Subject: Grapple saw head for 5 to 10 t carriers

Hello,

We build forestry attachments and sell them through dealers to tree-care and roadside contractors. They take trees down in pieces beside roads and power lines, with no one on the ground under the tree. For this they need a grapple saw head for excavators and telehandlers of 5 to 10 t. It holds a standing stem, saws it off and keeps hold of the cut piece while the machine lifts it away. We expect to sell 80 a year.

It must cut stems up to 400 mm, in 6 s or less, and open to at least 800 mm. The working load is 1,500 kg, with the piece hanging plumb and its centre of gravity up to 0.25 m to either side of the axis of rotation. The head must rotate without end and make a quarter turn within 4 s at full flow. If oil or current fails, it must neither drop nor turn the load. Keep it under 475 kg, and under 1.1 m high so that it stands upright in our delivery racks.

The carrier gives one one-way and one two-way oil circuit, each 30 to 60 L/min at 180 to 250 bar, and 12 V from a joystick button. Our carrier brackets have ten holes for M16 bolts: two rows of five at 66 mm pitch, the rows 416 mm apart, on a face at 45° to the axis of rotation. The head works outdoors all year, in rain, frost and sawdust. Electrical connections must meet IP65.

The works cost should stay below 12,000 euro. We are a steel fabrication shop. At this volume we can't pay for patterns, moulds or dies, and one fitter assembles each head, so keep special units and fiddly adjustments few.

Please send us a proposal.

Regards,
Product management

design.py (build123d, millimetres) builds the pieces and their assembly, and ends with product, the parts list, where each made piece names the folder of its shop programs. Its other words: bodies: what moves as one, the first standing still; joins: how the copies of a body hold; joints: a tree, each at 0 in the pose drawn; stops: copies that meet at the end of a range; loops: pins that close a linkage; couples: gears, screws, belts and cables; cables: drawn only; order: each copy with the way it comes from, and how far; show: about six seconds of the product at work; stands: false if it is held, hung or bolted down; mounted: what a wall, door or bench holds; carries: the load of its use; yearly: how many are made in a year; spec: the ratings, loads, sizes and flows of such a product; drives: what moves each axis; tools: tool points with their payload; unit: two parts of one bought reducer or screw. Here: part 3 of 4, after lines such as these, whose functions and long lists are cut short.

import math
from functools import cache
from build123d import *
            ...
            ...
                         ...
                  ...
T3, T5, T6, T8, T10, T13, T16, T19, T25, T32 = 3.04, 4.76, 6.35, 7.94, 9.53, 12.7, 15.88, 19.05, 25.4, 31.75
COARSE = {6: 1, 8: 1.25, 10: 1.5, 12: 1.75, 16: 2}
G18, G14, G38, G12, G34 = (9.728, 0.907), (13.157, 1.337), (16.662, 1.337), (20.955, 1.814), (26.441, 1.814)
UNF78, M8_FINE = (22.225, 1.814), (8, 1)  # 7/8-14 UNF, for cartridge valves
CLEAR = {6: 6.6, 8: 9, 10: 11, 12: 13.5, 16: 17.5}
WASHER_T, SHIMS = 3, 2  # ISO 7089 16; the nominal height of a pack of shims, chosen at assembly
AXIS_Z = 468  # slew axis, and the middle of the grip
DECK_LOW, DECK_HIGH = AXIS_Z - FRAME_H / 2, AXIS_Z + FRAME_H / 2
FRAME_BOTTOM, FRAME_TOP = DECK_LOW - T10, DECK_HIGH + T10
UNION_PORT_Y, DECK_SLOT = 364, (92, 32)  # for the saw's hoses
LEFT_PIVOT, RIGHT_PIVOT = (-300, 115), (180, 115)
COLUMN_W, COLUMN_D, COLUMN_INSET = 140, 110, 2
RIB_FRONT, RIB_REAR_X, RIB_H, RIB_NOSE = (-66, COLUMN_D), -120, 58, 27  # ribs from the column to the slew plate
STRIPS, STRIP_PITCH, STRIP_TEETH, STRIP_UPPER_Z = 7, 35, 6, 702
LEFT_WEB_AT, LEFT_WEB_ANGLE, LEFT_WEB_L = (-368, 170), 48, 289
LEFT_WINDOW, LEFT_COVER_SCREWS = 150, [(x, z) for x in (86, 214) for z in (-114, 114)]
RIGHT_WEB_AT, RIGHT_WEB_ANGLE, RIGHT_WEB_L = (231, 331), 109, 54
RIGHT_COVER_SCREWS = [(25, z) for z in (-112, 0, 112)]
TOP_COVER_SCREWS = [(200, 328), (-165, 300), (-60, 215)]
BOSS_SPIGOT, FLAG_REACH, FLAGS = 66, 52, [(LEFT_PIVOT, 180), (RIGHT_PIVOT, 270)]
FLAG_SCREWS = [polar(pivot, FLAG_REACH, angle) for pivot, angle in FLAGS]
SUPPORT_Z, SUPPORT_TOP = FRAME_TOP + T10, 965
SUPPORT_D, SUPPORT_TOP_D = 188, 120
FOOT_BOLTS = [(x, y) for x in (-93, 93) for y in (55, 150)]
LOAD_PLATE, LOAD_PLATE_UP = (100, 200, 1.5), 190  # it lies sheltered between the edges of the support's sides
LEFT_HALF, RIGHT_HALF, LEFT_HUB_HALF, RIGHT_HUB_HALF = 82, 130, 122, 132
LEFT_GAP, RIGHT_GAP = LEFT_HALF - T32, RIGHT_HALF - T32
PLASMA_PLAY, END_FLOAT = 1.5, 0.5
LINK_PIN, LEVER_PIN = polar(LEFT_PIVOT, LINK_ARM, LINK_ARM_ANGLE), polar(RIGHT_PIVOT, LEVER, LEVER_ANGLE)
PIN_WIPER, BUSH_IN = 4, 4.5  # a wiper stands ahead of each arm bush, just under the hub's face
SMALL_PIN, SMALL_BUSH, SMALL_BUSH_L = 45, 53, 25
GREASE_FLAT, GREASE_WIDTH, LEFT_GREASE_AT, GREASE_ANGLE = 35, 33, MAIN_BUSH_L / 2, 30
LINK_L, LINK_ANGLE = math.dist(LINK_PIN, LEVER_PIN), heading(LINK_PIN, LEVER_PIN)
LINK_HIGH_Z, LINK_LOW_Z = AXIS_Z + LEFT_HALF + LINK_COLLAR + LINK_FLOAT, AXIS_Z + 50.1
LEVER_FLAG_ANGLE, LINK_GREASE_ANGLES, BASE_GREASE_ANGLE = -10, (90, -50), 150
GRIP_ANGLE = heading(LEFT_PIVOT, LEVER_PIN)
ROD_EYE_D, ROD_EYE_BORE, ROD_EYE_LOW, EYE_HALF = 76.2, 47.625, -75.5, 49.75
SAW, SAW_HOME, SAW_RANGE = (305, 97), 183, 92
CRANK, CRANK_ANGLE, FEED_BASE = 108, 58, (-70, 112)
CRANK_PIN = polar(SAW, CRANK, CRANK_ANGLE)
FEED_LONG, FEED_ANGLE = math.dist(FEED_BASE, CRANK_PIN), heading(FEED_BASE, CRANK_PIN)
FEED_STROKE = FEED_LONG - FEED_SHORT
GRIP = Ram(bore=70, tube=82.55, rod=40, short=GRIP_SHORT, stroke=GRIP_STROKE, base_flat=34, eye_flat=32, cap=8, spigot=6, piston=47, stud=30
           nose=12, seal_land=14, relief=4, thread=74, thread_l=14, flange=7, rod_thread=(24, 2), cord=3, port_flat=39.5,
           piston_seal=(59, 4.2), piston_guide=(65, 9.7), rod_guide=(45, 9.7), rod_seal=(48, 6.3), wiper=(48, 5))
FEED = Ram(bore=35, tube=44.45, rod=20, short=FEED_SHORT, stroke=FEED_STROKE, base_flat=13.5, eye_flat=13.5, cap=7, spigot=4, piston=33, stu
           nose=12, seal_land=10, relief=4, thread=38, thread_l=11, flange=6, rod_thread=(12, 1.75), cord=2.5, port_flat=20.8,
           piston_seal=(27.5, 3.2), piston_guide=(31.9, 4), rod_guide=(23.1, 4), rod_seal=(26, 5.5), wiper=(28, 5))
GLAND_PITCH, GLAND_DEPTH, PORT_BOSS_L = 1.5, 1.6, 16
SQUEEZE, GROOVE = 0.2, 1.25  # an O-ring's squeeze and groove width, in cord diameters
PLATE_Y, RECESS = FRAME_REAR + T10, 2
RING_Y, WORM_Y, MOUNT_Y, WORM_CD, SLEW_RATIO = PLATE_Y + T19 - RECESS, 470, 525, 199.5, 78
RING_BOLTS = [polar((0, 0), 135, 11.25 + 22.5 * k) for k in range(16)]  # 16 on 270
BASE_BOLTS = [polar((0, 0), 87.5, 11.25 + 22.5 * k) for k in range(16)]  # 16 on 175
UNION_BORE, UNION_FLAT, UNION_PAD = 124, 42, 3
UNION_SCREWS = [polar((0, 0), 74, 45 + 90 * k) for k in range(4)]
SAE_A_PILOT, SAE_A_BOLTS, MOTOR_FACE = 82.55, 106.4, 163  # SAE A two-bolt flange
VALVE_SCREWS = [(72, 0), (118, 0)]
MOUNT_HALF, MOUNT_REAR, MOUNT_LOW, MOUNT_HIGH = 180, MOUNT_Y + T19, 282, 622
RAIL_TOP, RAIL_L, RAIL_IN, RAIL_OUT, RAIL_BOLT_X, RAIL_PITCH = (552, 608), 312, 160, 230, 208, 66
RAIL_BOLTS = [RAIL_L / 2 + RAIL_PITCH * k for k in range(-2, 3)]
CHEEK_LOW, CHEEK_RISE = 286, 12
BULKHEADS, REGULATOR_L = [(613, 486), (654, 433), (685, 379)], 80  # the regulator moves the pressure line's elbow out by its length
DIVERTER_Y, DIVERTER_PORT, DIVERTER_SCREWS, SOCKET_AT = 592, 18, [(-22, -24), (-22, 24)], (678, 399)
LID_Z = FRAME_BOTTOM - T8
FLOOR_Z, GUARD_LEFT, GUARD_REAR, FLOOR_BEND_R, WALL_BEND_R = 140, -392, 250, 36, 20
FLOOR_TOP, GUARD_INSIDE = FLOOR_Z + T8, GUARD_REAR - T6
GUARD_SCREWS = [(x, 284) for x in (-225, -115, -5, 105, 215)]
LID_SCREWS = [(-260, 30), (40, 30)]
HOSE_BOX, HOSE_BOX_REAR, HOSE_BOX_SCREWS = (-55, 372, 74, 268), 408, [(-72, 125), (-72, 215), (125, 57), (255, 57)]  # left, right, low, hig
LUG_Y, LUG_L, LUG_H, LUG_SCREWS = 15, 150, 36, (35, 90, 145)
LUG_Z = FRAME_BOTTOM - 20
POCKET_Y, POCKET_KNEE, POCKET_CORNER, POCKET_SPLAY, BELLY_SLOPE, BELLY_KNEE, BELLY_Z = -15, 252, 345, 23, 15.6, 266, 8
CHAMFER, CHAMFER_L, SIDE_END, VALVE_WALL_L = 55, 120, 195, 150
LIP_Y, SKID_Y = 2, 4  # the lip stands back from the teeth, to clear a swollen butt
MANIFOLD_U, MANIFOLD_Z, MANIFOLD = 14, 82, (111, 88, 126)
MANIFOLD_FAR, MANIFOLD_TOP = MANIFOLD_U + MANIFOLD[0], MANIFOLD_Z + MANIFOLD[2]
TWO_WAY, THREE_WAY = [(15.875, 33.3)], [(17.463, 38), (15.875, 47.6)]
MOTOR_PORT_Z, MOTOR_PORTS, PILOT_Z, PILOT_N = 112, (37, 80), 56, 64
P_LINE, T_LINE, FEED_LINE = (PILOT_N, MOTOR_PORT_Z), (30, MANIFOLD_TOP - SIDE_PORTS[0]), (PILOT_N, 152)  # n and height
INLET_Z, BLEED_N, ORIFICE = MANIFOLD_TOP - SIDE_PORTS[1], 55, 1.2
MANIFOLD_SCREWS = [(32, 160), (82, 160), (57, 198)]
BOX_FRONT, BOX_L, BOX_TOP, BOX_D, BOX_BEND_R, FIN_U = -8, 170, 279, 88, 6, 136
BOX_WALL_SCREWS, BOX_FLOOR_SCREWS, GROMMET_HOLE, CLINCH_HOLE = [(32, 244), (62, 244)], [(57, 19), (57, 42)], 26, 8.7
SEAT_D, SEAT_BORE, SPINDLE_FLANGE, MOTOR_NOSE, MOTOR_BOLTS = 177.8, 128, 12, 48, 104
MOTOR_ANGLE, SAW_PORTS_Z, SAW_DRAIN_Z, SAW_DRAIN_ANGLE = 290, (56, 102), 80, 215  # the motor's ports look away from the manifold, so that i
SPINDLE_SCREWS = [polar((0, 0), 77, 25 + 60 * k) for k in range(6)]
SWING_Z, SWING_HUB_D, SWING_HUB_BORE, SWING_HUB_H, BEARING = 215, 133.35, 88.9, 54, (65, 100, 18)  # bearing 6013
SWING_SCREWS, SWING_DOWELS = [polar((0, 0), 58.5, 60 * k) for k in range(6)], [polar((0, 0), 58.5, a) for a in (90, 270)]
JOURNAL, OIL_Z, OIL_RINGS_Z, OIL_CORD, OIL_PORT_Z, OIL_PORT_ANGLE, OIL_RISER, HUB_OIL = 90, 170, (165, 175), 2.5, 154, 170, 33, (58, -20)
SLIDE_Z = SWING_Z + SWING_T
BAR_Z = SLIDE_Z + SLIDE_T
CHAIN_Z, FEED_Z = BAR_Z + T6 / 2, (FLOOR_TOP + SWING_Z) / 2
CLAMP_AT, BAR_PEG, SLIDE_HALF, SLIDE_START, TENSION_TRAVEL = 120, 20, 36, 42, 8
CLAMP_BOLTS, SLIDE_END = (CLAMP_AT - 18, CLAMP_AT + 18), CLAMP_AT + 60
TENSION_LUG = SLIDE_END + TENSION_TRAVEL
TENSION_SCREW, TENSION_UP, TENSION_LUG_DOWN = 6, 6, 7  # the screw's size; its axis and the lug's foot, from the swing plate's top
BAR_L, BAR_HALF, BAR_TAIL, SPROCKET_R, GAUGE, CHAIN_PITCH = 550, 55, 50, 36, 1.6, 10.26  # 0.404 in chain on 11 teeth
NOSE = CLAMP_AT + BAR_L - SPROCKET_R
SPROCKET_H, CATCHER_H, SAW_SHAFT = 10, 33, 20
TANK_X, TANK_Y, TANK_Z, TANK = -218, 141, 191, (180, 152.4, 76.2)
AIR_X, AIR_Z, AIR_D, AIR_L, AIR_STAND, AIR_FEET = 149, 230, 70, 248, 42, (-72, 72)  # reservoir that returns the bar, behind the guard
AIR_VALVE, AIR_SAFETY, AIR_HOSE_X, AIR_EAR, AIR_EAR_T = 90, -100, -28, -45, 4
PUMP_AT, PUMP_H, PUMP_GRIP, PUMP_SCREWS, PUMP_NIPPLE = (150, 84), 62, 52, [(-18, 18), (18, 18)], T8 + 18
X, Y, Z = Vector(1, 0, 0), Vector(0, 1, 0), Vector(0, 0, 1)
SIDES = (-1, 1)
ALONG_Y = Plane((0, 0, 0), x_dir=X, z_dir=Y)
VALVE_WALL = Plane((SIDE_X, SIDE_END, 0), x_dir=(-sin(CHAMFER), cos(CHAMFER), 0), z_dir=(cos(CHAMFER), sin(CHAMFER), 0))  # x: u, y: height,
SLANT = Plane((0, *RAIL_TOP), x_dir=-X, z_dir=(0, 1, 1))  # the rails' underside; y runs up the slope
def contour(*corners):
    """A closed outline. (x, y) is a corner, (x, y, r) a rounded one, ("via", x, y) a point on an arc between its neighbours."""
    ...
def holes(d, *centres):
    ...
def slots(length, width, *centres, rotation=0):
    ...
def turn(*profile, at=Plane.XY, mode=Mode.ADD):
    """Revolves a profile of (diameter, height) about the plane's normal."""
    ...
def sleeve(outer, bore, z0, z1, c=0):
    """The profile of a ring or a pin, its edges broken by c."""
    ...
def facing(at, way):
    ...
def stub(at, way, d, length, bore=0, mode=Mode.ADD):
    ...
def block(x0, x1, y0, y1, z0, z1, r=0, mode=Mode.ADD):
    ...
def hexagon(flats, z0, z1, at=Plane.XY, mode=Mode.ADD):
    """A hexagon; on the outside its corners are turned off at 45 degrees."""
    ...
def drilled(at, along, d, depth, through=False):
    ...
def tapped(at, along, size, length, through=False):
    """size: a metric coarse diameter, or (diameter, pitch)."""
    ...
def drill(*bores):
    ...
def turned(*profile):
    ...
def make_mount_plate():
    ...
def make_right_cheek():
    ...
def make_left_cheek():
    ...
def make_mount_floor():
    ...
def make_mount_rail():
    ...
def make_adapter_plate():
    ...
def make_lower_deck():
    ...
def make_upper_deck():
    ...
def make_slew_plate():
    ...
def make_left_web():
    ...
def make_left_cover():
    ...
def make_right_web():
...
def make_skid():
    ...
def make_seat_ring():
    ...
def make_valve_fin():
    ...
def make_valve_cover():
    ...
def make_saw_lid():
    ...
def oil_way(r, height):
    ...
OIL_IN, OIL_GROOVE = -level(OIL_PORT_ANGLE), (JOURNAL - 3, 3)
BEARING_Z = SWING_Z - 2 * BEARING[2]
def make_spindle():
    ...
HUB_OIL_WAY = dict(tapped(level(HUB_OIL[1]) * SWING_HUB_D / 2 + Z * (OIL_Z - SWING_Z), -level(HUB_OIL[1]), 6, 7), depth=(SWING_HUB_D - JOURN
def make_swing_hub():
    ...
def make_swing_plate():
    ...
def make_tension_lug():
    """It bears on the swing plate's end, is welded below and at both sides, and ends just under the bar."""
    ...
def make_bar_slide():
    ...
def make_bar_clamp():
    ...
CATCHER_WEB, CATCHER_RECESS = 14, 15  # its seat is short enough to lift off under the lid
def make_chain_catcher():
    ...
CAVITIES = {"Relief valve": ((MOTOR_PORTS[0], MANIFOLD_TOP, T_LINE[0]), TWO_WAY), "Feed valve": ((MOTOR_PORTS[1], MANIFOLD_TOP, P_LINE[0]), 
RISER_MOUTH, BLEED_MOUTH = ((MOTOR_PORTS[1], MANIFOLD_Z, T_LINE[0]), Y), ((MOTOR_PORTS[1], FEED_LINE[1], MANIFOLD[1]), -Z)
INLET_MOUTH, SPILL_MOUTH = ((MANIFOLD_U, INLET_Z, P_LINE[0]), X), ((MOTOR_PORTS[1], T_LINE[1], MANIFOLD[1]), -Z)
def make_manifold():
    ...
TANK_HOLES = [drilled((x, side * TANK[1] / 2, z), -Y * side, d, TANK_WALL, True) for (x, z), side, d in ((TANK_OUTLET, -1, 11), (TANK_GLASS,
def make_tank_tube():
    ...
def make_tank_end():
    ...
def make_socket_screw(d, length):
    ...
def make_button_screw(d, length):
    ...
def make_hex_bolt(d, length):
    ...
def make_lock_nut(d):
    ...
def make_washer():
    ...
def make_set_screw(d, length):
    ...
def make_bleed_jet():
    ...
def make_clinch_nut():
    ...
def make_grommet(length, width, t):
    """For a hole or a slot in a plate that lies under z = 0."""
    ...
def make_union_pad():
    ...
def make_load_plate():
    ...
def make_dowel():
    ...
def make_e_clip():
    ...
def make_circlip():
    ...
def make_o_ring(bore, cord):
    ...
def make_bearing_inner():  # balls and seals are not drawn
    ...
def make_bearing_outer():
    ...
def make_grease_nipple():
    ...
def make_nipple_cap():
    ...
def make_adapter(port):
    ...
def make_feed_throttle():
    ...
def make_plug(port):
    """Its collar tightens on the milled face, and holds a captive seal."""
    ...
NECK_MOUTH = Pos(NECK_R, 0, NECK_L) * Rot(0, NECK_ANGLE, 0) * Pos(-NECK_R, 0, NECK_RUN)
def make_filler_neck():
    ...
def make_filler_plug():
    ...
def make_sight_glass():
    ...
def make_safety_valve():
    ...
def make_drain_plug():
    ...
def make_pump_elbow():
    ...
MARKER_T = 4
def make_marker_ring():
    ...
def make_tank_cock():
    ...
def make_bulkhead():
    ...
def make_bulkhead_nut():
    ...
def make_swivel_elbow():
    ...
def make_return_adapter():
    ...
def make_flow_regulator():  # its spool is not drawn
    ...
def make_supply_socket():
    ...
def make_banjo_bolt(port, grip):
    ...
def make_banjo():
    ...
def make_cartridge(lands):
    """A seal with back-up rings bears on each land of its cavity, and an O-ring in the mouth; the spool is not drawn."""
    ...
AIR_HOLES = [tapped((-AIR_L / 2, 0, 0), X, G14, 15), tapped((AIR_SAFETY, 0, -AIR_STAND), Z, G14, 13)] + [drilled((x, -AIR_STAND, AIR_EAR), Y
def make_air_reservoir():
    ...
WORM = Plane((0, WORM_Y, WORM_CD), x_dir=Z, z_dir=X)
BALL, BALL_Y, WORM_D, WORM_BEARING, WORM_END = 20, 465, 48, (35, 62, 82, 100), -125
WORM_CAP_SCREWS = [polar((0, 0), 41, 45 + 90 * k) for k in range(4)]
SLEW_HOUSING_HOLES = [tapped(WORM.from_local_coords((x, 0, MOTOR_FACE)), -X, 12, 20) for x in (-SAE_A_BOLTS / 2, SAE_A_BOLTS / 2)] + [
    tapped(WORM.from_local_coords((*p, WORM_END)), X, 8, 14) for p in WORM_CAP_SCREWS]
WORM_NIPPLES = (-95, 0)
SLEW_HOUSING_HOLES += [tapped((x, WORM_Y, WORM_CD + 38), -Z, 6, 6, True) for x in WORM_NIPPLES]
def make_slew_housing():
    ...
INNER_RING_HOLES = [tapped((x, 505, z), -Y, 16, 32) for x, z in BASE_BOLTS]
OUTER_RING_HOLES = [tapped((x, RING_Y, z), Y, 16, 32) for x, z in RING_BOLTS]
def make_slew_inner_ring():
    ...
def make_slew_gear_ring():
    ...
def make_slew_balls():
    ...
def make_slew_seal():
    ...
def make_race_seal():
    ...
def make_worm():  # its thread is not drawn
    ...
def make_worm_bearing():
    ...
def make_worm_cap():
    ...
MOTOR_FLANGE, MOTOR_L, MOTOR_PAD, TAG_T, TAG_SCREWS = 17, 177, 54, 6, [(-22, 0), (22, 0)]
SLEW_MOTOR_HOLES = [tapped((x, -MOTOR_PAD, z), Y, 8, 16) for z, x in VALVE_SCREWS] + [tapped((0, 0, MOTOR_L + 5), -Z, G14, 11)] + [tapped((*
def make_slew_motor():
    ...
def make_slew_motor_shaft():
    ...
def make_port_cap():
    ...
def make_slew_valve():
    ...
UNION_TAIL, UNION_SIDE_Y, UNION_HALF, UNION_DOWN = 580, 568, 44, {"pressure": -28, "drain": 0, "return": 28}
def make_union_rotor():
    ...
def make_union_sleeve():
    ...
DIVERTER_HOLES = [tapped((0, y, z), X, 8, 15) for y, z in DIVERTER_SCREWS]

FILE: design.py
def make_diverter():
    with BuildPart() as part:
        block(0, 60, -34, 34, -36, 36, 3)
        for z in (-DIVERTER_PORT, DIVERTER_PORT):
            stub((0, 12, z), -X, 20, T13 + 18, 12)
            stub((60, UNION_SIDE_Y - DIVERTER_Y, z), X, 16, 16, 10)
        for x in (20, 46):
            stub((x, -2, 36), Z, 16, 16, 10)
        turn((0, 0), (22, 0), (22, 4), (50, 4), (50, 62), (28, 62), (28, 74), (0, 74), at=facing((30, 0, -36), -Z))
        block(16, 44, 20, 52, -84, -54, 3)
        stub((30, 52, -69), Y, 14, 10)
        drill(*DIVERTER_HOLES)
    return part.part


# Lock valve of the grapple cylinder, with its shock valves, pipe and banjo, in the barrel's coordinates
VALVE_FACE, VALVE_T, VALVE_PORTS = GRIP.port_flat + PORT_BOSS_L, 26, {"close": 100, "open": 135, "tank": 170}


def make_grip_valve():
    (near, far), end, middle = GRIP.ports, VALVE_PORTS["tank"] + 16, VALVE_FACE + VALVE_T / 2
    with BuildPart() as part:
        block(VALVE_FACE, VALVE_FACE + VALVE_T, -22, 22, near - 15, end, 3)
        stub((middle, 0, end), Z, 12, far - end)
        stub((VALVE_FACE, 0, far), X, 30, VALVE_T)
        for line, z in VALVE_PORTS.items():
            stub((VALVE_FACE + VALVE_T, 0, z), X, 13 if line == "tank" else 16, 16, 7 if line == "tank" else 10)
            if line != "tank":
                hexagon(19, 0, 18, at=facing((middle, -22, z + 17), -Y))
        drill(*[drilled((VALVE_FACE, 0, z), X, G38[0] + 0.3, VALVE_T, True) for z in GRIP.ports])
    return part.part


MOTOR_PORT_OUT, MOTOR_DRAIN_OUT = 58, 56
SHAFT_SEAT = CHAIN_Z - SPROCKET_H / 2 - SHIMS - FLOOR_Z
SAW_SHAFT_HOLES = [tapped((0, 0, SHAFT_SEAT + SHIMS + SPROCKET_H + CATCHER_WEB - 3), -Z, 8, 18)]


def make_saw_motor():
    with BuildPart() as part:
        turn((0, -112), (56, -112), (74, -98), (80, -60), (80, -12), (124, -12), (124, 0), (MOTOR_NOSE - 0.04, 0), (MOTOR_NOSE - 0.04, 88), (MOTOR_NOSE - 3, 90), (36.2, 90), (36.2, 20), (0, 20))
        block(-18, 18, -42, -16, SAW_PORTS_Z[0] - FLOOR_Z - 17, -12, 4)
        for z in SAW_PORTS_Z:
            stub((0, -42, z - FLOOR_Z), -Y, 20, MOTOR_PORT_OUT - 42, 12)
        stub(level(SAW_DRAIN_ANGLE) * 30 + Z * (SAW_DRAIN_Z - FLOOR_Z), level(SAW_DRAIN_ANGLE), 13, MOTOR_DRAIN_OUT - 30)
        drill(*[drilled((x, 0, 0), -Z, CLEAR[12], 12, True) for x in (-MOTOR_BOLTS / 2, MOTOR_BOLTS / 2)])
    return part.part


def make_saw_motor_shaft():
    top = SAW_SHAFT_HOLES[0]["at"][2]
    with BuildPart() as part:
        turn((0, 20.1), (36, 20.1), (36, SHAFT_SEAT), (SAW_SHAFT - 0.04, SHAFT_SEAT), (SAW_SHAFT - 0.04, top - 1), (SAW_SHAFT - 2, top), (0, top))
        block(7, 12.5, -3, 3, SHAFT_SEAT, SHAFT_SEAT + SPROCKET_H)  # key, DIN 6885 6 x 6
        drill(*SAW_SHAFT_HOLES)
    return part.part


def make_sprocket_shims():
    with BuildPart() as part:  # they line the sprocket up with the bar's groove
        stub((0, 0, 0), Z, 34, SHIMS, SAW_SHAFT + 0.1)
        block(7, 13, -3.1, 3.1, 0, SHIMS, mode=Mode.SUBTRACT)
    return part.part


# Saw chain, bar and sprocket, about the chain's middle plane
TANG = 7


def chain_line(offset):
    """The outline that the chain rides on, grown by offset: two wheels and two long arcs."""
    rise = BAR_HALF - SPROCKET_R
    depth = ((NOSE / 2) ** 2 - rise ** 2) / (2 * rise)
    a, r = math.degrees(math.atan2(depth, NOSE / 2)), SPROCKET_R + offset
    return contour(polar((0, 0), r, 180 + a), ("via", NOSE / 2, -BAR_HALF - offset), polar((NOSE, 0), r, -a), ("via", NOSE + r, 0),
                   polar((NOSE, 0), r, a), ("via", NOSE / 2, BAR_HALF + offset), polar((0, 0), r, 180 - a), ("via", -r, 0))


def make_guide_bar():
    groove_half = GAUGE / 2 + 0.05
    with BuildPart() as part:
        with BuildSketch():
            add(chain_line(0))
            with Locations((BAR_TAIL, 0)):
                Rectangle(200, 200, align=(Align.MAX, Align.CENTER), mode=Mode.SUBTRACT)
            slots(84, 12.4, (CLAMP_AT, 0))
            holes(8.3, (CLAMP_AT, BAR_PEG), (CLAMP_AT, -BAR_PEG))
        extrude(amount=T6 / 2, both=True)
        with BuildSketch():
            add(chain_line(1))
            add(chain_line(-TANG - 2), mode=Mode.SUBTRACT)
            with Locations((NOSE, 0)):
                Circle(SPROCKET_R - TANG + 0.5)
            holes(24, (NOSE, 0))
        extrude(amount=groove_half, both=True, mode=Mode.SUBTRACT)
        block(CLAMP_AT - 2, CLAMP_AT + 2, -BAR_HALF, -BAR_PEG, -groove_half, groove_half, mode=Mode.SUBTRACT)  # oil way
        with Locations((NOSE, 0, 0)):
            with PolarLocations(8, 5):
                Cylinder(2, T6 + 0.6)
    return part.part


def make_nose_wheel():
    return turned(*sleeve(2 * (SPROCKET_R - TANG), 24.1, -GAUGE / 2, GAUGE / 2))


def make_saw_chain():
    path = chain_line(4).outer_wire()
    count = 2 * round(path.length / (8 * CHAIN_PITCH))
    with BuildPart() as part:
        extrude(Face(chain_line(6).outer_wire(), [chain_line(0.02).outer_wire()]), 2.4, both=True)
        extrude(Face(chain_line(1).outer_wire(), [chain_line(-TANG).outer_wire()]), GAUGE / 2, both=True)
        cutter = Solid.extrude(contour((8, 0), (-8, 0), (-8, 5.5), (-5.5, 5.5), (-4.5, 2.6), (-1, 2.6), (-2.5, 6.5), (8, 5.2)), Z * 3)
        cutters = []
        for k in range(count):
            p, t = path.position_at(k / count), path.tangent_at(k / count)
            way = t if Z.cross(t).dot(p - Vector(min(max(p.X, 0), NOSE), 0)) > 0 else -t
            cutters.append(Plane(p + Z * (0.7 if k % 2 else -3.7), x_dir=way, z_dir=Z) * cutter)
        add(cutters)
    return part.part


def make_sprocket():
    h, d, slot = SPROCKET_H / 2, 2 * SPROCKET_R, GAUGE / 2 + 0.1
    with BuildPart() as part:
        turn((SAW_SHAFT, -h), (d - 2, -h), (d, 1 - h), (d, -slot), (d - 2 * TANG, -slot), (d - 2 * TANG, slot), (d, slot), (d, h - 1), (d - 2, h), (SAW_SHAFT, h))
        block(7, 12.8, -3.02, 3.02, -h, h, mode=Mode.SUBTRACT)
        with PolarLocations(SPROCKET_R - TANG - 3, 11):
            Cylinder(4, SPROCKET_H, mode=Mode.SUBTRACT)
    return part.part


PUMP_INLET, PUMP_OUTLET = [tapped((-17, -26, 50), Y, G14, 15)], (-26, 8, 14)


def make_oil_pump():
    with BuildPart() as part:
        block(-32, 28, -26, 28, 0, PUMP_H, 5)
        stub((0, 0, 0), -Z, 13, PUMP_NIPPLE, 6)
        stub(PUMP_OUTLET, -X, 8, 18, 4)
        drill(*[drilled((*p, PUMP_H), -Z, d, depth, True) for p in PUMP_SCREWS for d, depth in ((CLEAR[8], PUMP_H), (15, PUMP_H - PUMP_GRIP))], *PUMP_INLET)
    return part.part


# ---------------------------------------------------------------- places
def on(at, way):
    return facing(at, way).location


def ram_place(base, angle, z, out=0):
    """z of a cylinder's pieces runs from the base pin along the angle, x to the rear."""
    return Plane((*polar(base, out, angle), z), x_dir=(-sin(angle), cos(angle), 0), z_dir=(cos(angle), sin(angle), 0)).location


def standing(at, angle, z):
    return Pos(*at, z) * Rot(0, 0, angle)


FLIP = Rot(180, 0, 0)
SLEW = Pos(0, 0, AXIS_Z)
WORM_AT = SLEW * WORM.location
MOTOR_AT = WORM_AT * Pos(0, 0, MOTOR_FACE)
LEFT_WEB, RIGHT_WEB = upright(LEFT_WEB_AT, LEFT_WEB_ANGLE, AXIS_Z).location, upright(RIGHT_WEB_AT, RIGHT_WEB_ANGLE, AXIS_Z).location
GRIP_AT, BASE_EYE, ROD_EYE = ram_place(LEFT_PIVOT, GRIP_ANGLE, AXIS_Z), standing(LEFT_PIVOT, GRIP_ANGLE, AXIS_Z), standing(LEVER_PIN, GRIP_ANGLE + 180, AXIS_Z)
FEED_AT, FEED_ROD_AT = ram_place(FEED_BASE, FEED_ANGLE, FEED_Z), ram_place(FEED_BASE, FEED_ANGLE, FEED_Z, FEED_STROKE)
BAR = standing(SAW, SAW_HOME, 0)
SPINDLE, SWING, SAW_MOTOR = Pos(*SAW, FLOOR_TOP), BAR * Pos(0, 0, SWING_Z), standing(SAW, MOTOR_ANGLE, FLOOR_Z)
BOX = VALVE_WALL.location
DIVERTER = Pos(T13 - MOUNT_HALF, DIVERTER_Y, AXIS_Z)
LINK = standing(LINK_PIN, LINK_ANGLE, LINK_HIGH_Z)
TANK_AT, PUMP, AIR = Pos(TANK_X, TANK_Y, TANK_Z), Pos(*PUMP_AT, FLOOR_TOP), Pos(AIR_X, GUARD_REAR + AIR_STAND, AIR_Z)
GUARD_BACK = Plane.XZ.offset(-GUARD_REAR).location
COCK = TANK_AT * Plane(Vector(TANK_HOLES[0]["at"]) - Y * (PORT_BOSS_L + MARKER_T), x_dir=X, z_dir=-Y).location
NECK = TANK_AT * Plane(Vector(TANK_HOLES[2]["at"]) + Y * PORT_BOSS_L, x_dir=Z, z_dir=Y).location
PUMP_IN = PUMP * Plane(PUMP_INLET[0]["at"], x_dir=-X, z_dir=-Y).location
OIL_ADAPTER = SPINDLE * on(oil_way(SEAT_D / 2, OIL_PORT_Z), -OIL_IN)
BELLY_LEVEL = Pos(0, 0, BELLY_Z)
BELLY_SLOPED = Pos(BELLY_KNEE, 0, BELLY_Z + T6 + WALL_BEND_R) * Rot(0, BELLY_SLOPE, 0) * Pos(-BELLY_FOLD, 0, -T6 - WALL_BEND_R)
BELLY_LEGS = [BELLY_LEVEL if x > BELLY_KNEE else BELLY_SLOPED for x, _ in BELLY_SCREWS]
LEVER_TOP = AXIS_Z + RIGHT_HALF
THRUST_FACES = [on((*p, AXIS_Z + s * (half + END_FLOAT)), s * Z) for p, half in ((LEFT_PIVOT, LEFT_HUB_HALF), (RIGHT_PIVOT, RIGHT_HUB_HALF)) for s in SIDES]
HUB_MOUTHS = [on((*p, AXIS_Z + s * half), -s * Z) for p, half in ((LEFT_PIVOT, LEFT_HUB_HALF), (RIGHT_PIVOT, RIGHT_HUB_HALF)) for s in SIDES]
GREASED = [standing(LEFT_PIVOT, GREASE_ANGLE, AXIS_Z + s * (LEFT_HUB_HALF - LEFT_GREASE_AT)) for s in SIDES] + [standing(RIGHT_PIVOT, GREASE_ANGLE, AXIS_Z)]
RAIL_HOLES = [(x, -y) for x in (-RAIL_BOLT_X, RAIL_BOLT_X) for y in RAIL_BOLTS]


def o_ring_for(bore, cord):
    """Bore and cord of the O-ring that sits, a little stretched, in a shaft's groove."""
    return math.ceil(o_groove(bore, cord)[0]) - 1, cord


def in_piston(ram, k):
    return Pos(0, 0, piston_places(ram)[k])


def in_gland(ram, k):
    return Pos(0, 0, gland_places(ram)[k])


if __name__ == "__main__":
    rail, strip, column_side, support_side, left_boss, right_boss = make_mount_rail(), make_tooth_strip(), make_column_side(), make_support_side(), make_left_boss(), make_right_boss()
    left_plate, right_plate, left_hub, lever_boss, grease_guard, nipple = make_left_arm_plate(), make_right_arm_plate(), make_left_hub(), make_lever_boss(), make_grease_guard(), make_grease_nipple()
    main_pin, flag, pin_cap, thrust, main_bush, small_bush = make_main_pin(), make_pin_flag(), make_pin_cap(), make_thrust_washer(), make_main_bush(), make_small_bush()
    feed_eye, feed_bush, post, clip, large_port, small_port, tank_end = make_feed_eye(), make_feed_bush(), make_feed_post(), make_e_clip(), make_large_port(), make_small_port(), make_tank_end()
    nut, bulkhead, bulkhead_nut, elbow, nipple_cap, worm_bearing = make_lock_nut(16), make_bulkhead(), make_bulkhead_nut(), make_swivel_elbow(), make_nipple_cap(), make_worm_bearing()
    inner_ring, outer_ring, union_pad, clinch_nut = make_bearing_inner(), make_bearing_outer(), make_union_pad(), make_clinch_nut()
    rib, belly_lug, washer, shims, dowel, oil_plug = make_deck_rib(), make_belly_lug(), make_washer(), make_pivot_shims(), make_dowel(), make_set_screw(6, 6)
    grommet, oil_ring, pin_wiper = make_grommet(GROMMET_HOLE, GROMMET_HOLE, T6), make_o_ring(*o_ring_for(JOURNAL, OIL_CORD)), make_pin_wiper()
    column_x = COLUMN_W / 2 - COLUMN_INSET
    bulkheads = [Plane((MOUNT_HALF, y, z), x_dir=Y, z_dir=X).location for y, z in BULKHEADS]
    assembly = Compound(children=[
        Pos(0, MOUNT_REAR, AXIS_Z) * Plane.XZ.location * make_mount_plate(),  # Mount plate-1
        Plane.YZ.offset(MOUNT_HALF - T13).location * make_right_cheek(),  # Right cheek-1
        Plane.YZ.offset(-MOUNT_HALF).location * make_left_cheek(),  # Left cheek-1
        Pos(0, MOUNT_REAR + T6 * sin(CHEEK_RISE), CHEEK_LOW + 3) * Rot(CHEEK_RISE, 0, 0) * make_mount_floor(),  # Mount floor-1
        SLANT.location * Pos(RAIL_IN, 0, 0) * rail,  # Mount rail-1
        SLANT.location * Pos(-RAIL_IN, 0, T13) * Rot(0, 180, 0) * rail,  # Mount rail-2
        SLANT.location * Pos(0, 0, T13) * make_adapter_plate(),  # Adapter plate-1
        *[SLANT.location * Pos(*p, z) * washer for z in (T13 + T16, -WASHER_T) for p in RAIL_HOLES],  # Adapter washer
        *[SLANT.location * Pos(*p, T13 + T16 + WASHER_T) * make_hex_bolt(16, 60) for p in RAIL_HOLES],  # Adapter bolt

        *[SLANT.location * Pos(*p, -WASHER_T) * FLIP * Rot(0, 0, 30) * nut for p in RAIL_HOLES],  # Adapter nut
        *[place * bulkhead for place in bulkheads],  # Bulkhead
        *[place * Pos(0, 0, -T13) * FLIP * bulkhead_nut for place in bulkheads],  # Bulkhead nut
        bulkheads[1] * make_flow_regulator(),  # Flow regulator-1
        *[place * elbow for place in (bulkheads[0], bulkheads[1] * Pos(0, 0, REGULATOR_L))],  # Swivel elbow
        bulkheads[2] * make_return_adapter(),  # Return adapter-1
        *[SLEW * Pos(0, 0, z) * union_pad for z in (-UNION_FLAT - UNION_PAD, UNION_FLAT)],  # Union pad
        on((-MOUNT_HALF, *SOCKET_AT), -X) * make_supply_socket(),  # Supply socket-1
        DIVERTER * make_diverter(),  # Diverter-1
        *[DIVERTER * on((-T13, y, z), -X) * make_socket_screw(8, 25) for y, z in DIVERTER_SCREWS],  # Diverter screw
        SLEW * make_slew_housing(),  # Slew housing-1
        SLEW * make_slew_inner_ring(),  # Slew inner ring-1
        SLEW * make_slew_balls(),  # Slew balls-1
        SLEW * make_slew_gear_ring(),  # Slew gear ring-1
        SLEW * make_slew_seal(),  # Slew seal-1
        SLEW * make_race_seal(),  # Race seal-1
        WORM_AT * make_worm(),  # Worm-1
        *[WORM_AT * Pos(0, 0, z) * worm_bearing for z in (-WORM_BEARING[3], WORM_BEARING[2])],  # Worm bearing
        WORM_AT * make_worm_cap(),  # Worm cap-1
        *[WORM_AT * on((*p, WORM_END - 10), -Z) * make_socket_screw(8, 20) for p in WORM_CAP_SCREWS],  # Worm cap screw
        *[SLEW * Pos(x, WORM_Y, WORM_CD + 38) * nipple for x in WORM_NIPPLES],  # Worm nipple
        *[SLEW * Pos(x, WORM_Y, WORM_CD + 38) * nipple_cap for x in WORM_NIPPLES],  # Nipple cap
        *[SLEW * on((x, MOUNT_REAR, z), Y) * make_hex_bolt(16, 65) for x, z in BASE_BOLTS],  # Base bolt
        MOTOR_AT * make_slew_motor(),  # Slew motor-1
        MOTOR_AT * make_slew_motor_shaft(),  # Slew motor shaft-1
        *[MOTOR_AT * Pos(s * SAE_A_BOLTS / 2, 0, MOTOR_FLANGE) * make_socket_screw(12, 35) for s in SIDES],  # Slew motor screw
        MOTOR_AT * Pos(0, 0, MOTOR_L + 5) * make_port_cap(),  # Port tag-1
        MOTOR_AT * Pos(0, 0, MOTOR_L + 5 + TAG_T) * make_drain_plug(),  # Drain plug-1
        *[MOTOR_AT * Pos(*p, MOTOR_L + 5 + TAG_T) * make_socket_screw(6, 14) for p in TAG_SCREWS],  # Tag screw
        MOTOR_AT * make_slew_valve(),  # Slew lock valve-1
        *[MOTOR_AT * on((x, -MOTOR_PAD - 32, z), -Y) * make_socket_screw(8, 45) for z, x in VALVE_SCREWS],  # Slew valve screw
        SLEW * make_union_sleeve(),  # Union sleeve-1
        SLEW * make_union_rotor(),  # Union rotor-1
        *[SLEW * on((x, PLATE_Y - 12, z), -Y) * make_socket_screw(10, 25) for x, z in UNION_SCREWS],  # Union screw
        *[SLEW * on((x, PLATE_Y, z), -Y) * make_hex_bolt(16, 45) for x, z in RING_BOLTS],  # Ring bolt
        Pos(0, 0, FRAME_BOTTOM) * make_lower_deck(),  # Lower deck-1
        Pos(0, UNION_PORT_Y, FRAME_BOTTOM) * FLIP * make_grommet(*DECK_SLOT, T10),  # Deck grommet-1
        Pos(0, 0, DECK_HIGH) * make_upper_deck(),  # Upper deck-1
        SLEW * ALONG_Y.offset(PLATE_Y).location * make_slew_plate(),  # Slew plate-1
        LEFT_WEB * make_left_web(),  # Left web-1
        RIGHT_WEB * make_right_web(),  # Right web-1
        LEFT_WEB * Pos(0, 0, -T3) * make_left_cover(),  # Left cover-1
        RIGHT_WEB * Pos(0, 0, T8) * make_right_cover(),  # Right cover-1
        Pos(0, 0, FRAME_TOP) * make_top_cover(),  # Top cover-1
        *[LEFT_WEB * on((*p, -T3), -Z) * make_button_screw(8, 12) for p in LEFT_COVER_SCREWS],  # Cover screw
        *[RIGHT_WEB * Pos(*p, T8 + T3) * make_button_screw(8, 12) for p in RIGHT_COVER_SCREWS],  # Cover screw
        *[Pos(*p, FRAME_TOP + T3) * make_hex_bolt(8, 12) for p in TOP_COVER_SCREWS],  # Top screw
        Pos(0, T10, AXIS_Z) * Plane.XZ.location * make_column_face(),  # Column face-1
        *[SLEW * Plane.YZ.offset(x).location * column_side for x in (-column_x, column_x - T16)],  # Column side
        upright(RIB_FRONT, RIB_ANGLE, DECK_LOW).location * rib,  # Deck rib-1
        upright(RIB_FRONT, RIB_ANGLE, DECK_HIGH).location * Pos(0, 0, T13) * FLIP * rib,  # Deck rib-2
        *[Pos(0, 0, AXIS_Z + STRIP_PITCH * (k - STRIPS // 2) - T10 / 2) * strip for k in range(STRIPS)],  # Tooth strip
        *[Pos(0, 0, STRIP_UPPER_Z + STRIP_PITCH * k - T10 / 2) * strip for k in range(STRIPS)],  # Tooth strip
        *[on((*LEFT_PIVOT, z), way) * left_boss for z, way in ((DECK_LOW, Z), (DECK_HIGH, -Z))],  # Left boss
        *[on((*RIGHT_PIVOT, z), way) * right_boss for z, way in ((DECK_LOW, Z), (DECK_HIGH, -Z))],  # Right boss
        Pos(GUARD_LEFT + T8, LUG_Y, FRAME_BOTTOM) * Plane.YZ.location * make_guard_lug(),  # Guard lug-1
        Pos(0, 0, FRAME_TOP) * make_support_foot(),  # Support foot-1
        Pos(0, T10, SUPPORT_Z) * Plane.XZ.location * make_support_face(),  # Support face-1
        *[Pos(0, 0, SUPPORT_Z) * Plane.YZ.offset(x).location * support_side for x in (-column_x, column_x - T8)],  # Support side
        Pos(0, SUPPORT_D - 3 - T5, SUPPORT_Z) * Rot(90 + SUPPORT_LEAN, 0, 0) * Pos(0, 0, -T5) * make_support_back(),  # Support back-1
        Pos(0, SUPPORT_D - 3 - T5, SUPPORT_Z) * Rot(90 + SUPPORT_LEAN, 0, 0) * Pos(0, LOAD_PLATE_UP, -T5 - LOAD_PLATE[2]) * make_load_plate(),  # Load plate-1
        Pos(0, 0, SUPPORT_TOP) * make_support_cap(),  # Support cap-1
        *[on((*p, DECK_HIGH), -Z) * Rot(0, 0, 30) * make_hex_bolt(16, 45) for p in FOOT_BOLTS],  # Foot bolt
        *[Pos(*p, SUPPORT_Z) * washer for p in FOOT_BOLTS],  # Foot washer
        *[Pos(*p, SUPPORT_Z + WASHER_T) * Rot(0, 0, 30) * nut for p in FOOT_BOLTS],  # Foot nut
        *[Pos(*LEFT_PIVOT, z) * left_plate for z in (AXIS_Z - LEFT_HALF, AXIS_Z + LEFT_GAP)],  # Left arm plate
        standing(LEFT_PIVOT, GREASE_ANGLE, AXIS_Z - LEFT_HUB_HALF) * left_hub,  # Left hub-1
        standing(LEFT_PIVOT, GREASE_ANGLE, AXIS_Z + LEFT_HUB_HALF) * FLIP * left_hub,  # Left hub-2
        Pos(*LINK_PIN, AXIS_Z) * make_link_post(),  # Link post-1
        Pos(*LINK_PIN, AXIS_Z + LEFT_HALF) * make_link_pin(),  # Link pin-1
        *[Pos(*RIGHT_PIVOT, z) * right_plate for z in (AXIS_Z - RIGHT_HALF, AXIS_Z + RIGHT_GAP)],  # Right arm plate
        GREASED[2] * make_right_hub(),  # Right hub-1
        *[on((*LEVER_PIN, AXIS_Z + s * RIGHT_HALF), -s * Z) * lever_boss for s in SIDES],  # Lever boss
        Pos(*LEVER_PIN, LEVER_TOP) * make_lever_pin(),  # Lever pin-1
        *[place * on((GREASE_FLAT, 0, 0), X) * grease_guard for place in GREASED],  # Grease guard
        *[place * on((GREASE_FLAT, 0, 0), X) * nipple for place in GREASED],  # Hub nipple
        *[place * Pos(0, 0, BUSH_IN - PIN_WIPER) * pin_wiper for place in HUB_MOUTHS],  # Pin wiper
        *[place * Pos(0, 0, BUSH_IN) * main_bush for place in HUB_MOUTHS],  # Main bush
        *[on((*LEFT_PIVOT, AXIS_Z + s * EYE_HALF), -s * Z) * main_bush for s in SIDES],  # Main bush
        *[place * thrust for place in THRUST_FACES],  # Thrust washer
        *[place * Pos(0, 0, T3) * shims for place in THRUST_FACES],  # Pivot shims
        *[Pos(*p, FRAME_BOTTOM + 1) * main_pin for p in (LEFT_PIVOT, RIGHT_PIVOT)],  # Main pin
        *[standing(pivot, angle - 180, FRAME_TOP) * flag for pivot, angle in FLAGS],  # Pin flag
        standing(LEVER_PIN, LEVER_FLAG_ANGLE - 180, LEVER_TOP) * flag,  # Pin flag-3
        *[Pos(*p, SUPPORT_Z) * make_socket_screw(8, 20) for p in FLAG_SCREWS],  # Flag screw
        Pos(*RIGHT_PIVOT, LEVER_TOP) * Pos(*LEVER_FLAG_SCREW, T10) * make_socket_screw(8, 20),  # Flag screw-3
        LINK * make_link(),  # Link-1
        *[LINK * Pos(x, y, z - T25 / 2 - SMALL_BUSH_L / 2) * small_bush for x, y, z in LINK_EYES],  # Small bush
        *[on((*LEVER_PIN, AXIS_Z + z), way) * small_bush for z, way in ((ROD_EYE_LOW, Z), (EYE_HALF, -Z))],  # Small bush
        *[on((*p, z), way) * pin_cap for p, z, way in ((LINK_PIN, AXIS_Z + LEFT_HALF + LINK_PIN_TOP, Z), (LEVER_PIN, LEVER_TOP - LEVER_PIN_L, -Z))],  # Pin cap
        *[on((*p, z), way) * make_button_screw(10, 20) for p, z, way in ((LINK_PIN, AXIS_Z + LEFT_HALF + LINK_PIN_TOP + T5, Z), (LEVER_PIN, LEVER_TOP - LEVER_PIN_L - T5, -Z))],  # Pin screw
        BASE_EYE * make_base_eye(),  # Base eye-1
        GRIP_AT * make_grip_cap(),  # Grip cap-1
        GRIP_AT * make_grip_barrel(),  # Grip barrel-1
        GRIP_AT * make_grip_gland(),  # Grip gland-1
        GRIP_AT * make_grip_piston(),  # Grip piston-1
        GRIP_AT * make_grip_rod(),  # Grip rod-1
        ROD_EYE * make_rod_eye(),  # Rod eye-1
        *[place * on(h["at"], -Vector(h["along"])) * nipple for place, h in zip((BASE_EYE, ROD_EYE, LINK, LINK), BASE_EYE_HOLES + ROD_EYE_HOLES + LINK_GREASE)],  # Eye nipple
        GRIP_AT * in_piston(GRIP, 1) * piston_seal(GRIP),  # Grip piston seal-1
        *[GRIP_AT * in_piston(GRIP, k) * piston_guide(GRIP) for k in (0, 2)],  # Grip piston guide
        *[GRIP_AT * in_gland(GRIP, k) * rod_guide(GRIP) for k in (0, 1)],  # Grip rod guide
        GRIP_AT * in_gland(GRIP, 2) * rod_seal(GRIP),  # Grip rod seal-1
        GRIP_AT * in_gland(GRIP, 3) * wiper(GRIP),  # Grip wiper-1
        GRIP_AT * in_gland(GRIP, 4) * Pos(0, 0, GROOVE * GRIP.cord / 2) * make_o_ring(*o_ring_for(GRIP.bore, GRIP.cord)),  # Grip bore seal-1
        *[GRIP_AT * on((GRIP.port_flat, 0, z), X) * large_port for z in GRIP.ports],  # Large port
        GRIP_AT * make_grip_valve(),  # Grip lock valve-1
        *[GRIP_AT * on((VALVE_FACE + VALVE_T, 0, z), X) * make_banjo_bolt(G38, VALVE_T) for z in GRIP.ports],  # Valve banjo bolt
        Pos(0, 0, LID_Z) * make_saw_lid(),  # Saw lid-1
        Pos(0, 0, FLOOR_Z) * make_guard_floor(),  # Guard floor-1
        *[on((*p, LID_Z), -Z) * make_hex_bolt(8, 16) for p in LID_SCREWS],  # Lid screw
        GUARD_BACK * make_guard_back(),  # Guard back-1
        GUARD_BACK * Pos(FEED_HOSE_X, FEED_Z, 0) * FLIP * make_grommet(*FEED_SLOT, T6),  # Feed grommet-1
        GUARD_BACK * Pos(*DRAIN_HOLE, 0) * FLIP * grommet,  # Drain grommet-1
        GUARD_BACK * Pos(AIR_HOSE_X, FEED_Z, 0) * FLIP * grommet,  # Air grommet-1
        Plane.XZ.offset(-HOSE_BOX_REAR).location * make_hose_cover(),  # Hose cover-1
        *[GUARD_BACK * on((*p, -T3), -Z) * make_button_screw(6, 10) for p in HOSE_BOX_SCREWS],  # Hose cover screw
        Plane.XZ.offset(-POCKET_Y - T6).location * make_pocket_front(),  # Pocket front-1
        CORNER_WALL.location * make_corner_wall(),  # Corner wall-1
        BELLY_LEVEL * make_belly(),  # Belly-1
        *[leg * standing(at, angle, T6) * belly_lug for leg, (at, angle) in zip(BELLY_LEGS, BELLY_LUGS)],  # Belly lug
        *[leg * on((*p, 0), -Z) * make_button_screw(10, 20) for leg, p in zip(BELLY_LEGS, BELLY_SCREWS)],  # Belly screw
        Plane.XZ.offset(-LIP_Y - T8).location * make_guard_lip(),  # Guard lip-1
        Plane.XZ.offset(-SKID_Y - T6).location * make_skid(),  # Skid-1
        Pos(*SAW, FLOOR_Z - T16) * make_seat_ring(),  # Seat ring-1
        upright(wall_point(FIN_U + T5, 0), CHAMFER).location * make_valve_fin(),  # Valve fin-1
        upright(wall_point(BOX_FRONT + T3, 0), CHAMFER).location * make_valve_cover(),  # Valve cover-1
        *[Pos(*p, DECK_LOW) * make_hex_bolt(10, 40) for p in GUARD_SCREWS],  # Guard screw
        *[on((*p, LID_Z - T6), -Z) * make_lock_nut(10) for p in GUARD_SCREWS],  # Guard nut
        *[on((GUARD_LEFT, y, LUG_Z), -X) * make_hex_bolt(12, 25) for y in LUG_SCREWS],  # Lug screw
        BOX * make_manifold(),  # Manifold-1
        *[BOX * on((u, z, -T6), -Z) * make_socket_screw(8, 16) for u, z in MANIFOLD_SCREWS],  # Manifold screw
        *[BOX * on((u, MOTOR_PORT_Z, 0), -Z) * make_adapter(G12) for u in MOTOR_PORTS],  # Large adapter
        *[BOX * on((MANIFOLD_FAR, z, n), X) * make_adapter(G12) for n, z in (P_LINE, T_LINE)],  # Large adapter
        BOX * on((MANIFOLD_FAR, *FEED_LINE[::-1]), X) * make_feed_throttle(),  # Feed throttle-1
        *[FEED_AT * on((FEED.port_flat + PORT_BOSS_L, 0, z), X) * make_adapter(G14) for z in FEED.ports],  # Small adapter
        BOX * on(CAVITIES["Feed valve"][0], Y) * make_cartridge(THREE_WAY),  # Feed valve-1
        BOX * on(CAVITIES["Relief valve"][0], Y) * make_cartridge(TWO_WAY),  # Relief valve-1
        *[BOX * on(at, -way) * make_plug(G14) for at, way in (RISER_MOUTH, BLEED_MOUTH)],  # Manifold plug
        *[BOX * on(at, -way) * make_plug(G18) for at, way in (INLET_MOUTH, SPILL_MOUTH)],  # Blanking plug
        BOX * Pos(MOTOR_PORTS[1], FEED_LINE[1], BLEED_N) * make_bleed_jet(),  # Bleed jet-1
        BOX * Plane((MOTOR_PORTS[0], MANIFOLD_Z, PILOT_N), x_dir=-Z, z_dir=-Y).location * make_banjo(),  # Banjo-1
        BOX * on((MOTOR_PORTS[0], PILOT_Z - 10, PILOT_N), -Y) * make_banjo_bolt(G14, MANIFOLD_Z - PILOT_Z + 10),  # Banjo bolt-1
        BOX * Pos(MOTOR_PORTS[0], PILOT_Z, 0) * grommet,  # Pilot grommet-1
        *[BOX * on((u, MANIFOLD_Z - T3, n), -Y) * make_button_screw(8, 12) for u, n in BOX_FLOOR_SCREWS],  # Cover screw
        *[BOX * on((u, z, -T6), -Z) * make_button_screw(6, 16) for u, z in BOX_WALL_SCREWS],  # Box screw
        *[BOX * Pos(u, z, T3) * clinch_nut for u, z in BOX_WALL_SCREWS],  # Clinch nut
        SPINDLE * make_spindle(),  # Spindle-1
        *[SPINDLE * Pos(*p, SPINDLE_FLANGE) * make_socket_screw(10, 35) for p in SPINDLE_SCREWS],  # Spindle screw
        OIL_ADAPTER * make_adapter(M8_FINE),  # Oil adapter-1
        SPINDLE * on(oil_way(OIL_RISER, FLOOR_Z), -Z) * oil_plug,  # Oil way plug-1
        SWING * on(HUB_OIL_WAY["at"], level(HUB_OIL[1])) * oil_plug,  # Oil way plug-2
        *[Pos(*SAW, z) * oil_ring for z in OIL_RINGS_Z],  # Oil seal
        SAW_MOTOR * make_saw_motor(),  # Saw motor-1
        SAW_MOTOR * make_saw_motor_shaft(),  # Saw motor shaft-1
        *[SAW_MOTOR * on((s * MOTOR_BOLTS / 2, 0, -12), -Z) * make_socket_screw(12, 30) for s in SIDES],  # Saw motor screw
        *[Pos(*SAW, BEARING_Z + k * BEARING[2]) * inner_ring for k in range(2)],  # Bearing inner ring
        *[Pos(*SAW, BEARING_Z + k * BEARING[2]) * outer_ring for k in range(2)],  # Bearing outer ring
        Pos(*SAW, SWING_Z) * make_circlip(),  # Circlip-1
        SWING * make_swing_hub(),  # Swing hub-1
        *[SWING * Pos(*p, -10) * dowel for p in SWING_DOWELS],  # Swing dowel
        SWING * make_swing_plate(),  # Swing plate-1
        *[BAR * Pos(*p, SLIDE_Z) * make_socket_screw(8, 25) for p in SWING_SCREWS],  # Swing screw
        BAR * Pos(TENSION_LUG, 0, SLIDE_Z) * Plane.YZ.location * make_tension_lug(),  # Tension lug-1
        BAR * Pos(0, 0, SLIDE_Z) * make_bar_slide(),  # Bar slide-1
        BAR * Pos(CLAMP_AT, BAR_PEG, SLIDE_Z + 1) * dowel,  # Bar peg-1
        BAR * on((TENSION_LUG + T13, 0, SLIDE_Z + TENSION_UP), X) * make_socket_screw(TENSION_SCREW, 30),  # Tension screw-1
        BAR * Pos(0, 0, CHAIN_Z) * make_guide_bar(),  # Guide bar-1
        BAR * Pos(NOSE, 0, CHAIN_Z) * make_nose_wheel(),  # Nose wheel-1
        BAR * Pos(0, 0, CHAIN_Z) * make_saw_chain(),  # Saw chain-1
        BAR * Pos(0, 0, BAR_Z + T6) * make_bar_clamp(),  # Bar clamp-1
        *[BAR * Pos(x, 0, BAR_Z + T6 + T8) * make_hex_bolt(12, 40) for x in CLAMP_BOLTS],  # Clamp bolt
        SAW_MOTOR * Pos(0, 0, SHAFT_SEAT) * make_sprocket_shims(),  # Sprocket shims-1
        SAW_MOTOR * Pos(0, 0, CHAIN_Z - FLOOR_Z) * make_sprocket(),  # Sprocket-1
        Pos(*SAW, CHAIN_Z + SPROCKET_H / 2) * make_chain_catcher(),  # Chain catcher-1
        Pos(*SAW, CHAIN_Z + SPROCKET_H / 2 + CATCHER_WEB + 4) * make_socket_screw(8, 20),  # Catcher screw-1
        *[on((*p, z), way) * post for p, z, way in ((FEED_BASE, FLOOR_TOP, Z), (CRANK_PIN, SWING_Z, -Z))],  # Feed post
        *[on((*p, z), way) * Pos(0, 0, CLIP_Z) * Rot(0, 0, 180) * clip for p, z, way in ((FEED_BASE, FLOOR_TOP, Z), (CRANK_PIN, SWING_Z, -Z))],  # E-clip
        *[standing(p, FEED_ANGLE + a, FEED_Z) * feed_eye for p, a in ((FEED_BASE, 0), (CRANK_PIN, 180))],  # Feed eye
        *[Pos(*p, FEED_Z) * feed_bush for p in (FEED_BASE, CRANK_PIN)],  # Feed bush
        FEED_AT * make_feed_cap(),  # Feed cap-1
        FEED_AT * make_feed_barrel(),  # Feed barrel-1
        FEED_AT * make_feed_gland(),  # Feed gland-1
        FEED_ROD_AT * make_feed_piston(),  # Feed piston-1
        FEED_ROD_AT * make_feed_rod(),  # Feed rod-1
        FEED_ROD_AT * in_piston(FEED, 1) * piston_seal(FEED),  # Feed piston seal-1
        *[FEED_ROD_AT * in_piston(FEED, k) * piston_guide(FEED) for k in (0, 2)],  # Feed piston guide
        *[FEED_AT * in_gland(FEED, k) * rod_guide(FEED) for k in (0, 1)],  # Feed rod guide
        FEED_AT * in_gland(FEED, 2) * rod_seal(FEED),  # Feed rod seal-1
        FEED_AT * in_gland(FEED, 3) * wiper(FEED),  # Feed wiper-1
        FEED_AT * in_gland(FEED, 4) * Pos(0, 0, GROOVE * FEED.cord / 2) * make_o_ring(*o_ring_for(FEED.bore, FEED.cord)),  # Feed bore seal-1
        *[FEED_AT * on((FEED.port_flat, 0, z), X) * small_port for z in FEED.ports],  # Small port
        TANK_AT * make_tank_tube(),  # Tank tube-1
        *[TANK_AT * upright((s * TANK[0] / 2, 0), 90 * s).location * tank_end for s in SIDES],  # Tank end
        TANK_AT * on(TANK_HOLES[0]["at"], -Y) * small_port,  # Small port-3
        TANK_AT * on(TANK_HOLES[1]["at"], Y) * large_port,  # Large port-3
        COCK * make_tank_cock(),  # Tank cock-1
        COCK * make_marker_ring(),  # Marker ring-1
        TANK_AT * on(Vector(TANK_HOLES[1]["at"]) + Y * PORT_BOSS_L, Y) * make_sight_glass(),  # Sight glass-1
        TANK_AT * on(TANK_HOLES[2]["at"], Y) * make_filler_port(),  # Filler port-1
        NECK * make_filler_neck(),  # Filler neck-1
        NECK * NECK_MOUTH * make_filler_plug(),  # Filler plug-1
        *[Pos(*p, FLOOR_TOP + T3) * make_button_screw(8, 12) for p in TANK_SCREWS],  # Tank screw
        PUMP * make_oil_pump(),  # Oil pump-1
        *[PUMP * Pos(*p, PUMP_GRIP) * make_socket_screw(8, 60) for p in PUMP_SCREWS],  # Pump screw
        PUMP_IN * make_pump_elbow(),  # Pump elbow-1
        AIR * make_air_reservoir(),  # Air reservoir-1
        AIR * on(AIR_HOLES[0]["at"], -X) * make_adapter(G14),  # Small adapter-3
        AIR * on(AIR_HOLES[1]["at"], -Z) * make_safety_valve(),  # Safety valve-1
        *[AIR * on((x, AIR_EAR_T - AIR_STAND, AIR_EAR), Y) * make_button_screw(6, 10) for x in AIR_FEET],  # Reservoir screw
    ])


# ---------------------------------------------------------------- product
GREEN, BLACK, BRIGHT = "#3fd23f paint", "#0d0d0f paint", "zinc steel"
S355, WEAR, CRMO, CASE, C45, BRONZE = "structural steel S355", "wear steel 450 HB", "alloy steel 42CrMo4", "case-hardening steel 16MnCr5", "steel C45", "phosphor bronze"


def made(material, finish, *names):
    return {name: {"folder": name.lower().replace(" ", "_"), "material": material, "finish": finish} for name in names}


def bought(what, finish, grams, *threads, material="steel"):
    return {"bought": what, "finish": finish, "material": material, "grams": grams, **({"threads": list(threads)} if threads else {})}


def thread(male, size, start, end):
    d, pitch = size if isinstance(size, tuple) else (size, COARSE[size])
    return {"male": male, "d": d, "pitch": pitch, "from": list(start), "to": list(end)}


def stud(size, length, start=0):
    return thread(True, size, (0, 0, start), (0, 0, start - length))


def tappings(bores):
    return [thread(False, (b["tap"], b["pitch"]), b["at"], Vector(b["at"]) + Vector(b["along"]) * b["length"]) for b in bores if "tap" in b]


def ram_threads(name, ram):
    size, z = (ram.thread, GLAND_PITCH), ram.rod_at
    return {f"{name} barrel": [thread(False, size, (0, 0, ram.end), (0, 0, ram.end - ram.thread_l - 2))], f"{name} gland": [thread(True, size, (0, 0, ram.end - 3), (0, 0, ram.end - ram.thread_l - 2))],
            f"{name} piston": tappings([piston_thread(ram)]), f"{name} rod": [thread(True, ram.rod_thread, (0, 0, z), (0, 0, z + ram.stud - 4))]}


def o_ring(bore, cord):
    return {"bought": "ORING {:g}x{:g}".format(*o_ring_for(bore, cord)), "material": "rubber NBR"}


def ram_seals(name, ram):
    def lip_ring(what, d, housing): return bought(f"polyurethane {what} {d} x {housing[0]} x {housing[1]}", "#1559a8 plastic", round(d * housing[1] / 70, 1), material="TPU")
    def strip(d, housing):
        t = abs(d - housing[0]) / 2
        return {**bought(f"PTFE-bronze guide band {housing[1]} x {t:.3g}, cut from the roll for {d} mm", "#5a4630 plastic", round(d * housing[1] * t / 100, 1), material="PTFE"), **({"flexible": True} if t < 1.6 else {})}
    return {f"{name} piston seal": lip_ring("double-acting piston seal", ram.bore, ram.piston_seal), f"{name} rod seal": lip_ring("U-cup rod seal", ram.rod, ram.rod_seal),
            f"{name} wiper": lip_ring("wiper", ram.rod, ram.wiper), f"{name} piston guide": strip(ram.bore, ram.piston_guide), f"{name} rod guide": strip(ram.rod, ram.rod_guide),
            f"{name} bore seal": o_ring(ram.bore, ram.cord)}


SLEW_DRIVE, ORBITAL, UNION = "worm slew drive gearbox 78:1, 4.8 kNm, 9.3 kNm peak", "orbital hydraulic motor 160 cc, SAE A, 6B spline", "hydraulic rotary union, 5 ways, 250 bar"

PISTON_MOTOR, GUIDE_BAR, BEARING_6013 = "hydraulic piston saw motor 6 cc, 250 bar", "harvester guide bar 550 mm, 0.404 in, 1.6 mm, with nose wheel", "ball bearing 6013-2RS 65 x 100 x 18"
# Screws that clamp little metal, and others of their size, are bought with their lock on the thread
PATCHED = ("Cover screw", "Tank screw", "Top screw", "Lid screw", "Hose cover screw", "Reservoir screw", "Pin screw", "Belly screw", "Lug screw", "Manifold screw", "Tag screw",
           "Catcher screw", "Flag screw", "Worm cap screw")
PIECES = {
    **made(S355, GREEN, "Right cheek", "Left cheek", "Mount floor", "Adapter plate", "Left cover", "Right cover", "Top cover", "Saw lid",
           "Left hub", "Right hub", "Link post", "Lever boss", "Grease guard"),
    **made(WEAR, GREEN, "Mount plate", "Mount rail", "Left arm plate", "Right arm plate"),
    **made(WEAR, BLACK, "Lower deck", "Upper deck", "Column face", "Column side", "Tooth strip", "Support foot", "Support face", "Support side", "Support back", "Support cap",
           "Guard floor", "Pocket front", "Corner wall", "Belly", "Guard lip", "Skid", "Link"),
    **made(S355, BLACK, "Slew plate", "Left web", "Right web", "Left boss", "Right boss", "Guard lug", "Pin flag", "Base eye", "Rod eye", "Grip cap", "Grip barrel", "Large port", "Small port",
           "Feed eye", "Feed cap", "Feed barrel", "Seat ring", "Valve fin", "Valve cover", "Hose cover", "Manifold", "Swing plate", "Tension lug", "Feed post", "Tank tube", "Tank end",
           "Deck rib", "Guard back", "Belly lug", "Filler port"),
    **made(S355, BRIGHT, "Pin cap"), **made(S355, "blackened steel", "Bar slide", "Bar clamp"),  # blackened: black phosphate, wet with grease or chain oil
    **made("alloy steel 34CrNiMo6", "blackened steel", "Main pin"), **made(CRMO, "blackened steel", "Link pin", "Lever pin"), **made(CASE, "steel", "Main bush", "Small bush"), **made(BRONZE, "bronze", "Thrust washer", "Feed bush"),
    **made(C45, "chrome", "Grip rod", "Feed rod"), **made("ductile iron", "cast iron", "Grip piston", "Feed piston"), **made("ductile iron", BLACK, "Grip gland", "Feed gland"),
    **made(C45, "blackened steel", "Spindle", "Swing hub"), **made(C45, BRIGHT, "Chain catcher"),
    "Slew housing": bought(SLEW_DRIVE, BLACK, 17000, *tappings(SLEW_HOUSING_HOLES), material="ductile iron"),
    "Slew inner ring": bought(SLEW_DRIVE, "steel", 10500, *tappings(INNER_RING_HOLES)), "Slew gear ring": bought(SLEW_DRIVE, "blackened steel", 24000, *tappings(OUTER_RING_HOLES)),
    "Slew balls": bought(SLEW_DRIVE, "steel", 1000), "Worm": bought(SLEW_DRIVE, "steel", 2500), "Worm bearing": bought(SLEW_DRIVE, "steel", 220), "Worm cap": bought(SLEW_DRIVE, BLACK, 700),
    "Slew seal": bought(SLEW_DRIVE, "black rubber", 35, material="rubber NBR"), "Race seal": bought(SLEW_DRIVE, "black rubber", 25, material="rubber NBR"),
    "Slew motor": bought(ORBITAL, BLACK, 7200, *tappings(SLEW_MOTOR_HOLES), material="cast iron"), "Slew motor shaft": bought(ORBITAL, "steel", 400),
    "Port tag": bought("port cover of the orbital motor", "red plastic", 8, material="PA6"), "Nipple cap": bought("grease nipple dust cap", "red plastic", 1, material="rubber NBR"),
    "Slew lock valve": bought("flanged double lock valve with cross-port reliefs, 140 bar", BLACK, 1200), "Grip lock valve": bought("double lock valve G3/8 with shock and make-up valves 280 bar, pipe and banjo", BLACK, 2000),
    "Union rotor": bought(UNION, "blackened steel", 5500), "Union sleeve": bought(UNION, "blackened steel", 5000),
    "Diverter": bought("solenoid diverter valve 6/2, 12 V 36 W, with DIN plug", BRIGHT, 2600, *tappings(DIVERTER_HOLES)),
    "Saw motor": bought(PISTON_MOTOR, BLACK, 4700), "Saw motor shaft": bought(PISTON_MOTOR, "steel", 750, *tappings(SAW_SHAFT_HOLES)),
    "Guide bar": bought(GUIDE_BAR, "#1559a8 paint", 2500), "Nose wheel": bought(GUIDE_BAR, "steel", 30),
    "Saw chain": bought("harvester saw chain 0.404 in, 1.6 mm gauge", "steel", 520), "Sprocket": bought("drive sprocket 0.404 in, 11 teeth, keyed 20 mm bore", "steel", 210),
    "Bearing inner ring": bought(BEARING_6013, "steel", 190), "Bearing outer ring": bought(BEARING_6013, "steel", 250), "Circlip": {**bought("circlip DIN 471 65 x 2.5", "blackened steel", 20, material="spring steel"), "flexible": True},
    "Supply socket": bought("keyed two-pole panel socket M16x1.5, IP67, 12 V 10 A", "black plastic", 30, stud((16, 1.5), 12), material="PA6"),
    **{f"{name} grommet": bought(f"grommet for a {hole} hole in {t} mm plate", "black rubber", grams, material="rubber NBR") for name, hole, t, grams in (
        *[(name, f"{GROMMET_HOLE} mm", T6, 4) for name in ("Pilot", "Drain", "Air")], ("Feed", "{} x {}".format(*FEED_SLOT), T6, 10), ("Deck", "{} x {}".format(*DECK_SLOT), T10, 18))},
    "Union pad": bought("rubber strip 60 x 19 x 3, 70 Shore", "black rubber", 4, material="rubber NBR"),
    "Load plate": bought("engraved load plate 100 x 200 x 1.5, adhesive back: middle of the piece beside the slew axis 0.25 m 1500 kg, 0.5 m 970 kg, 1 m 480 kg, 2 m 240 kg", "#f2c500 paint", 80, material="aluminium"),
    "Oil pump": bought("hydraulic plunger chain oil pump", BLACK, 950, *tappings(PUMP_INLET)),
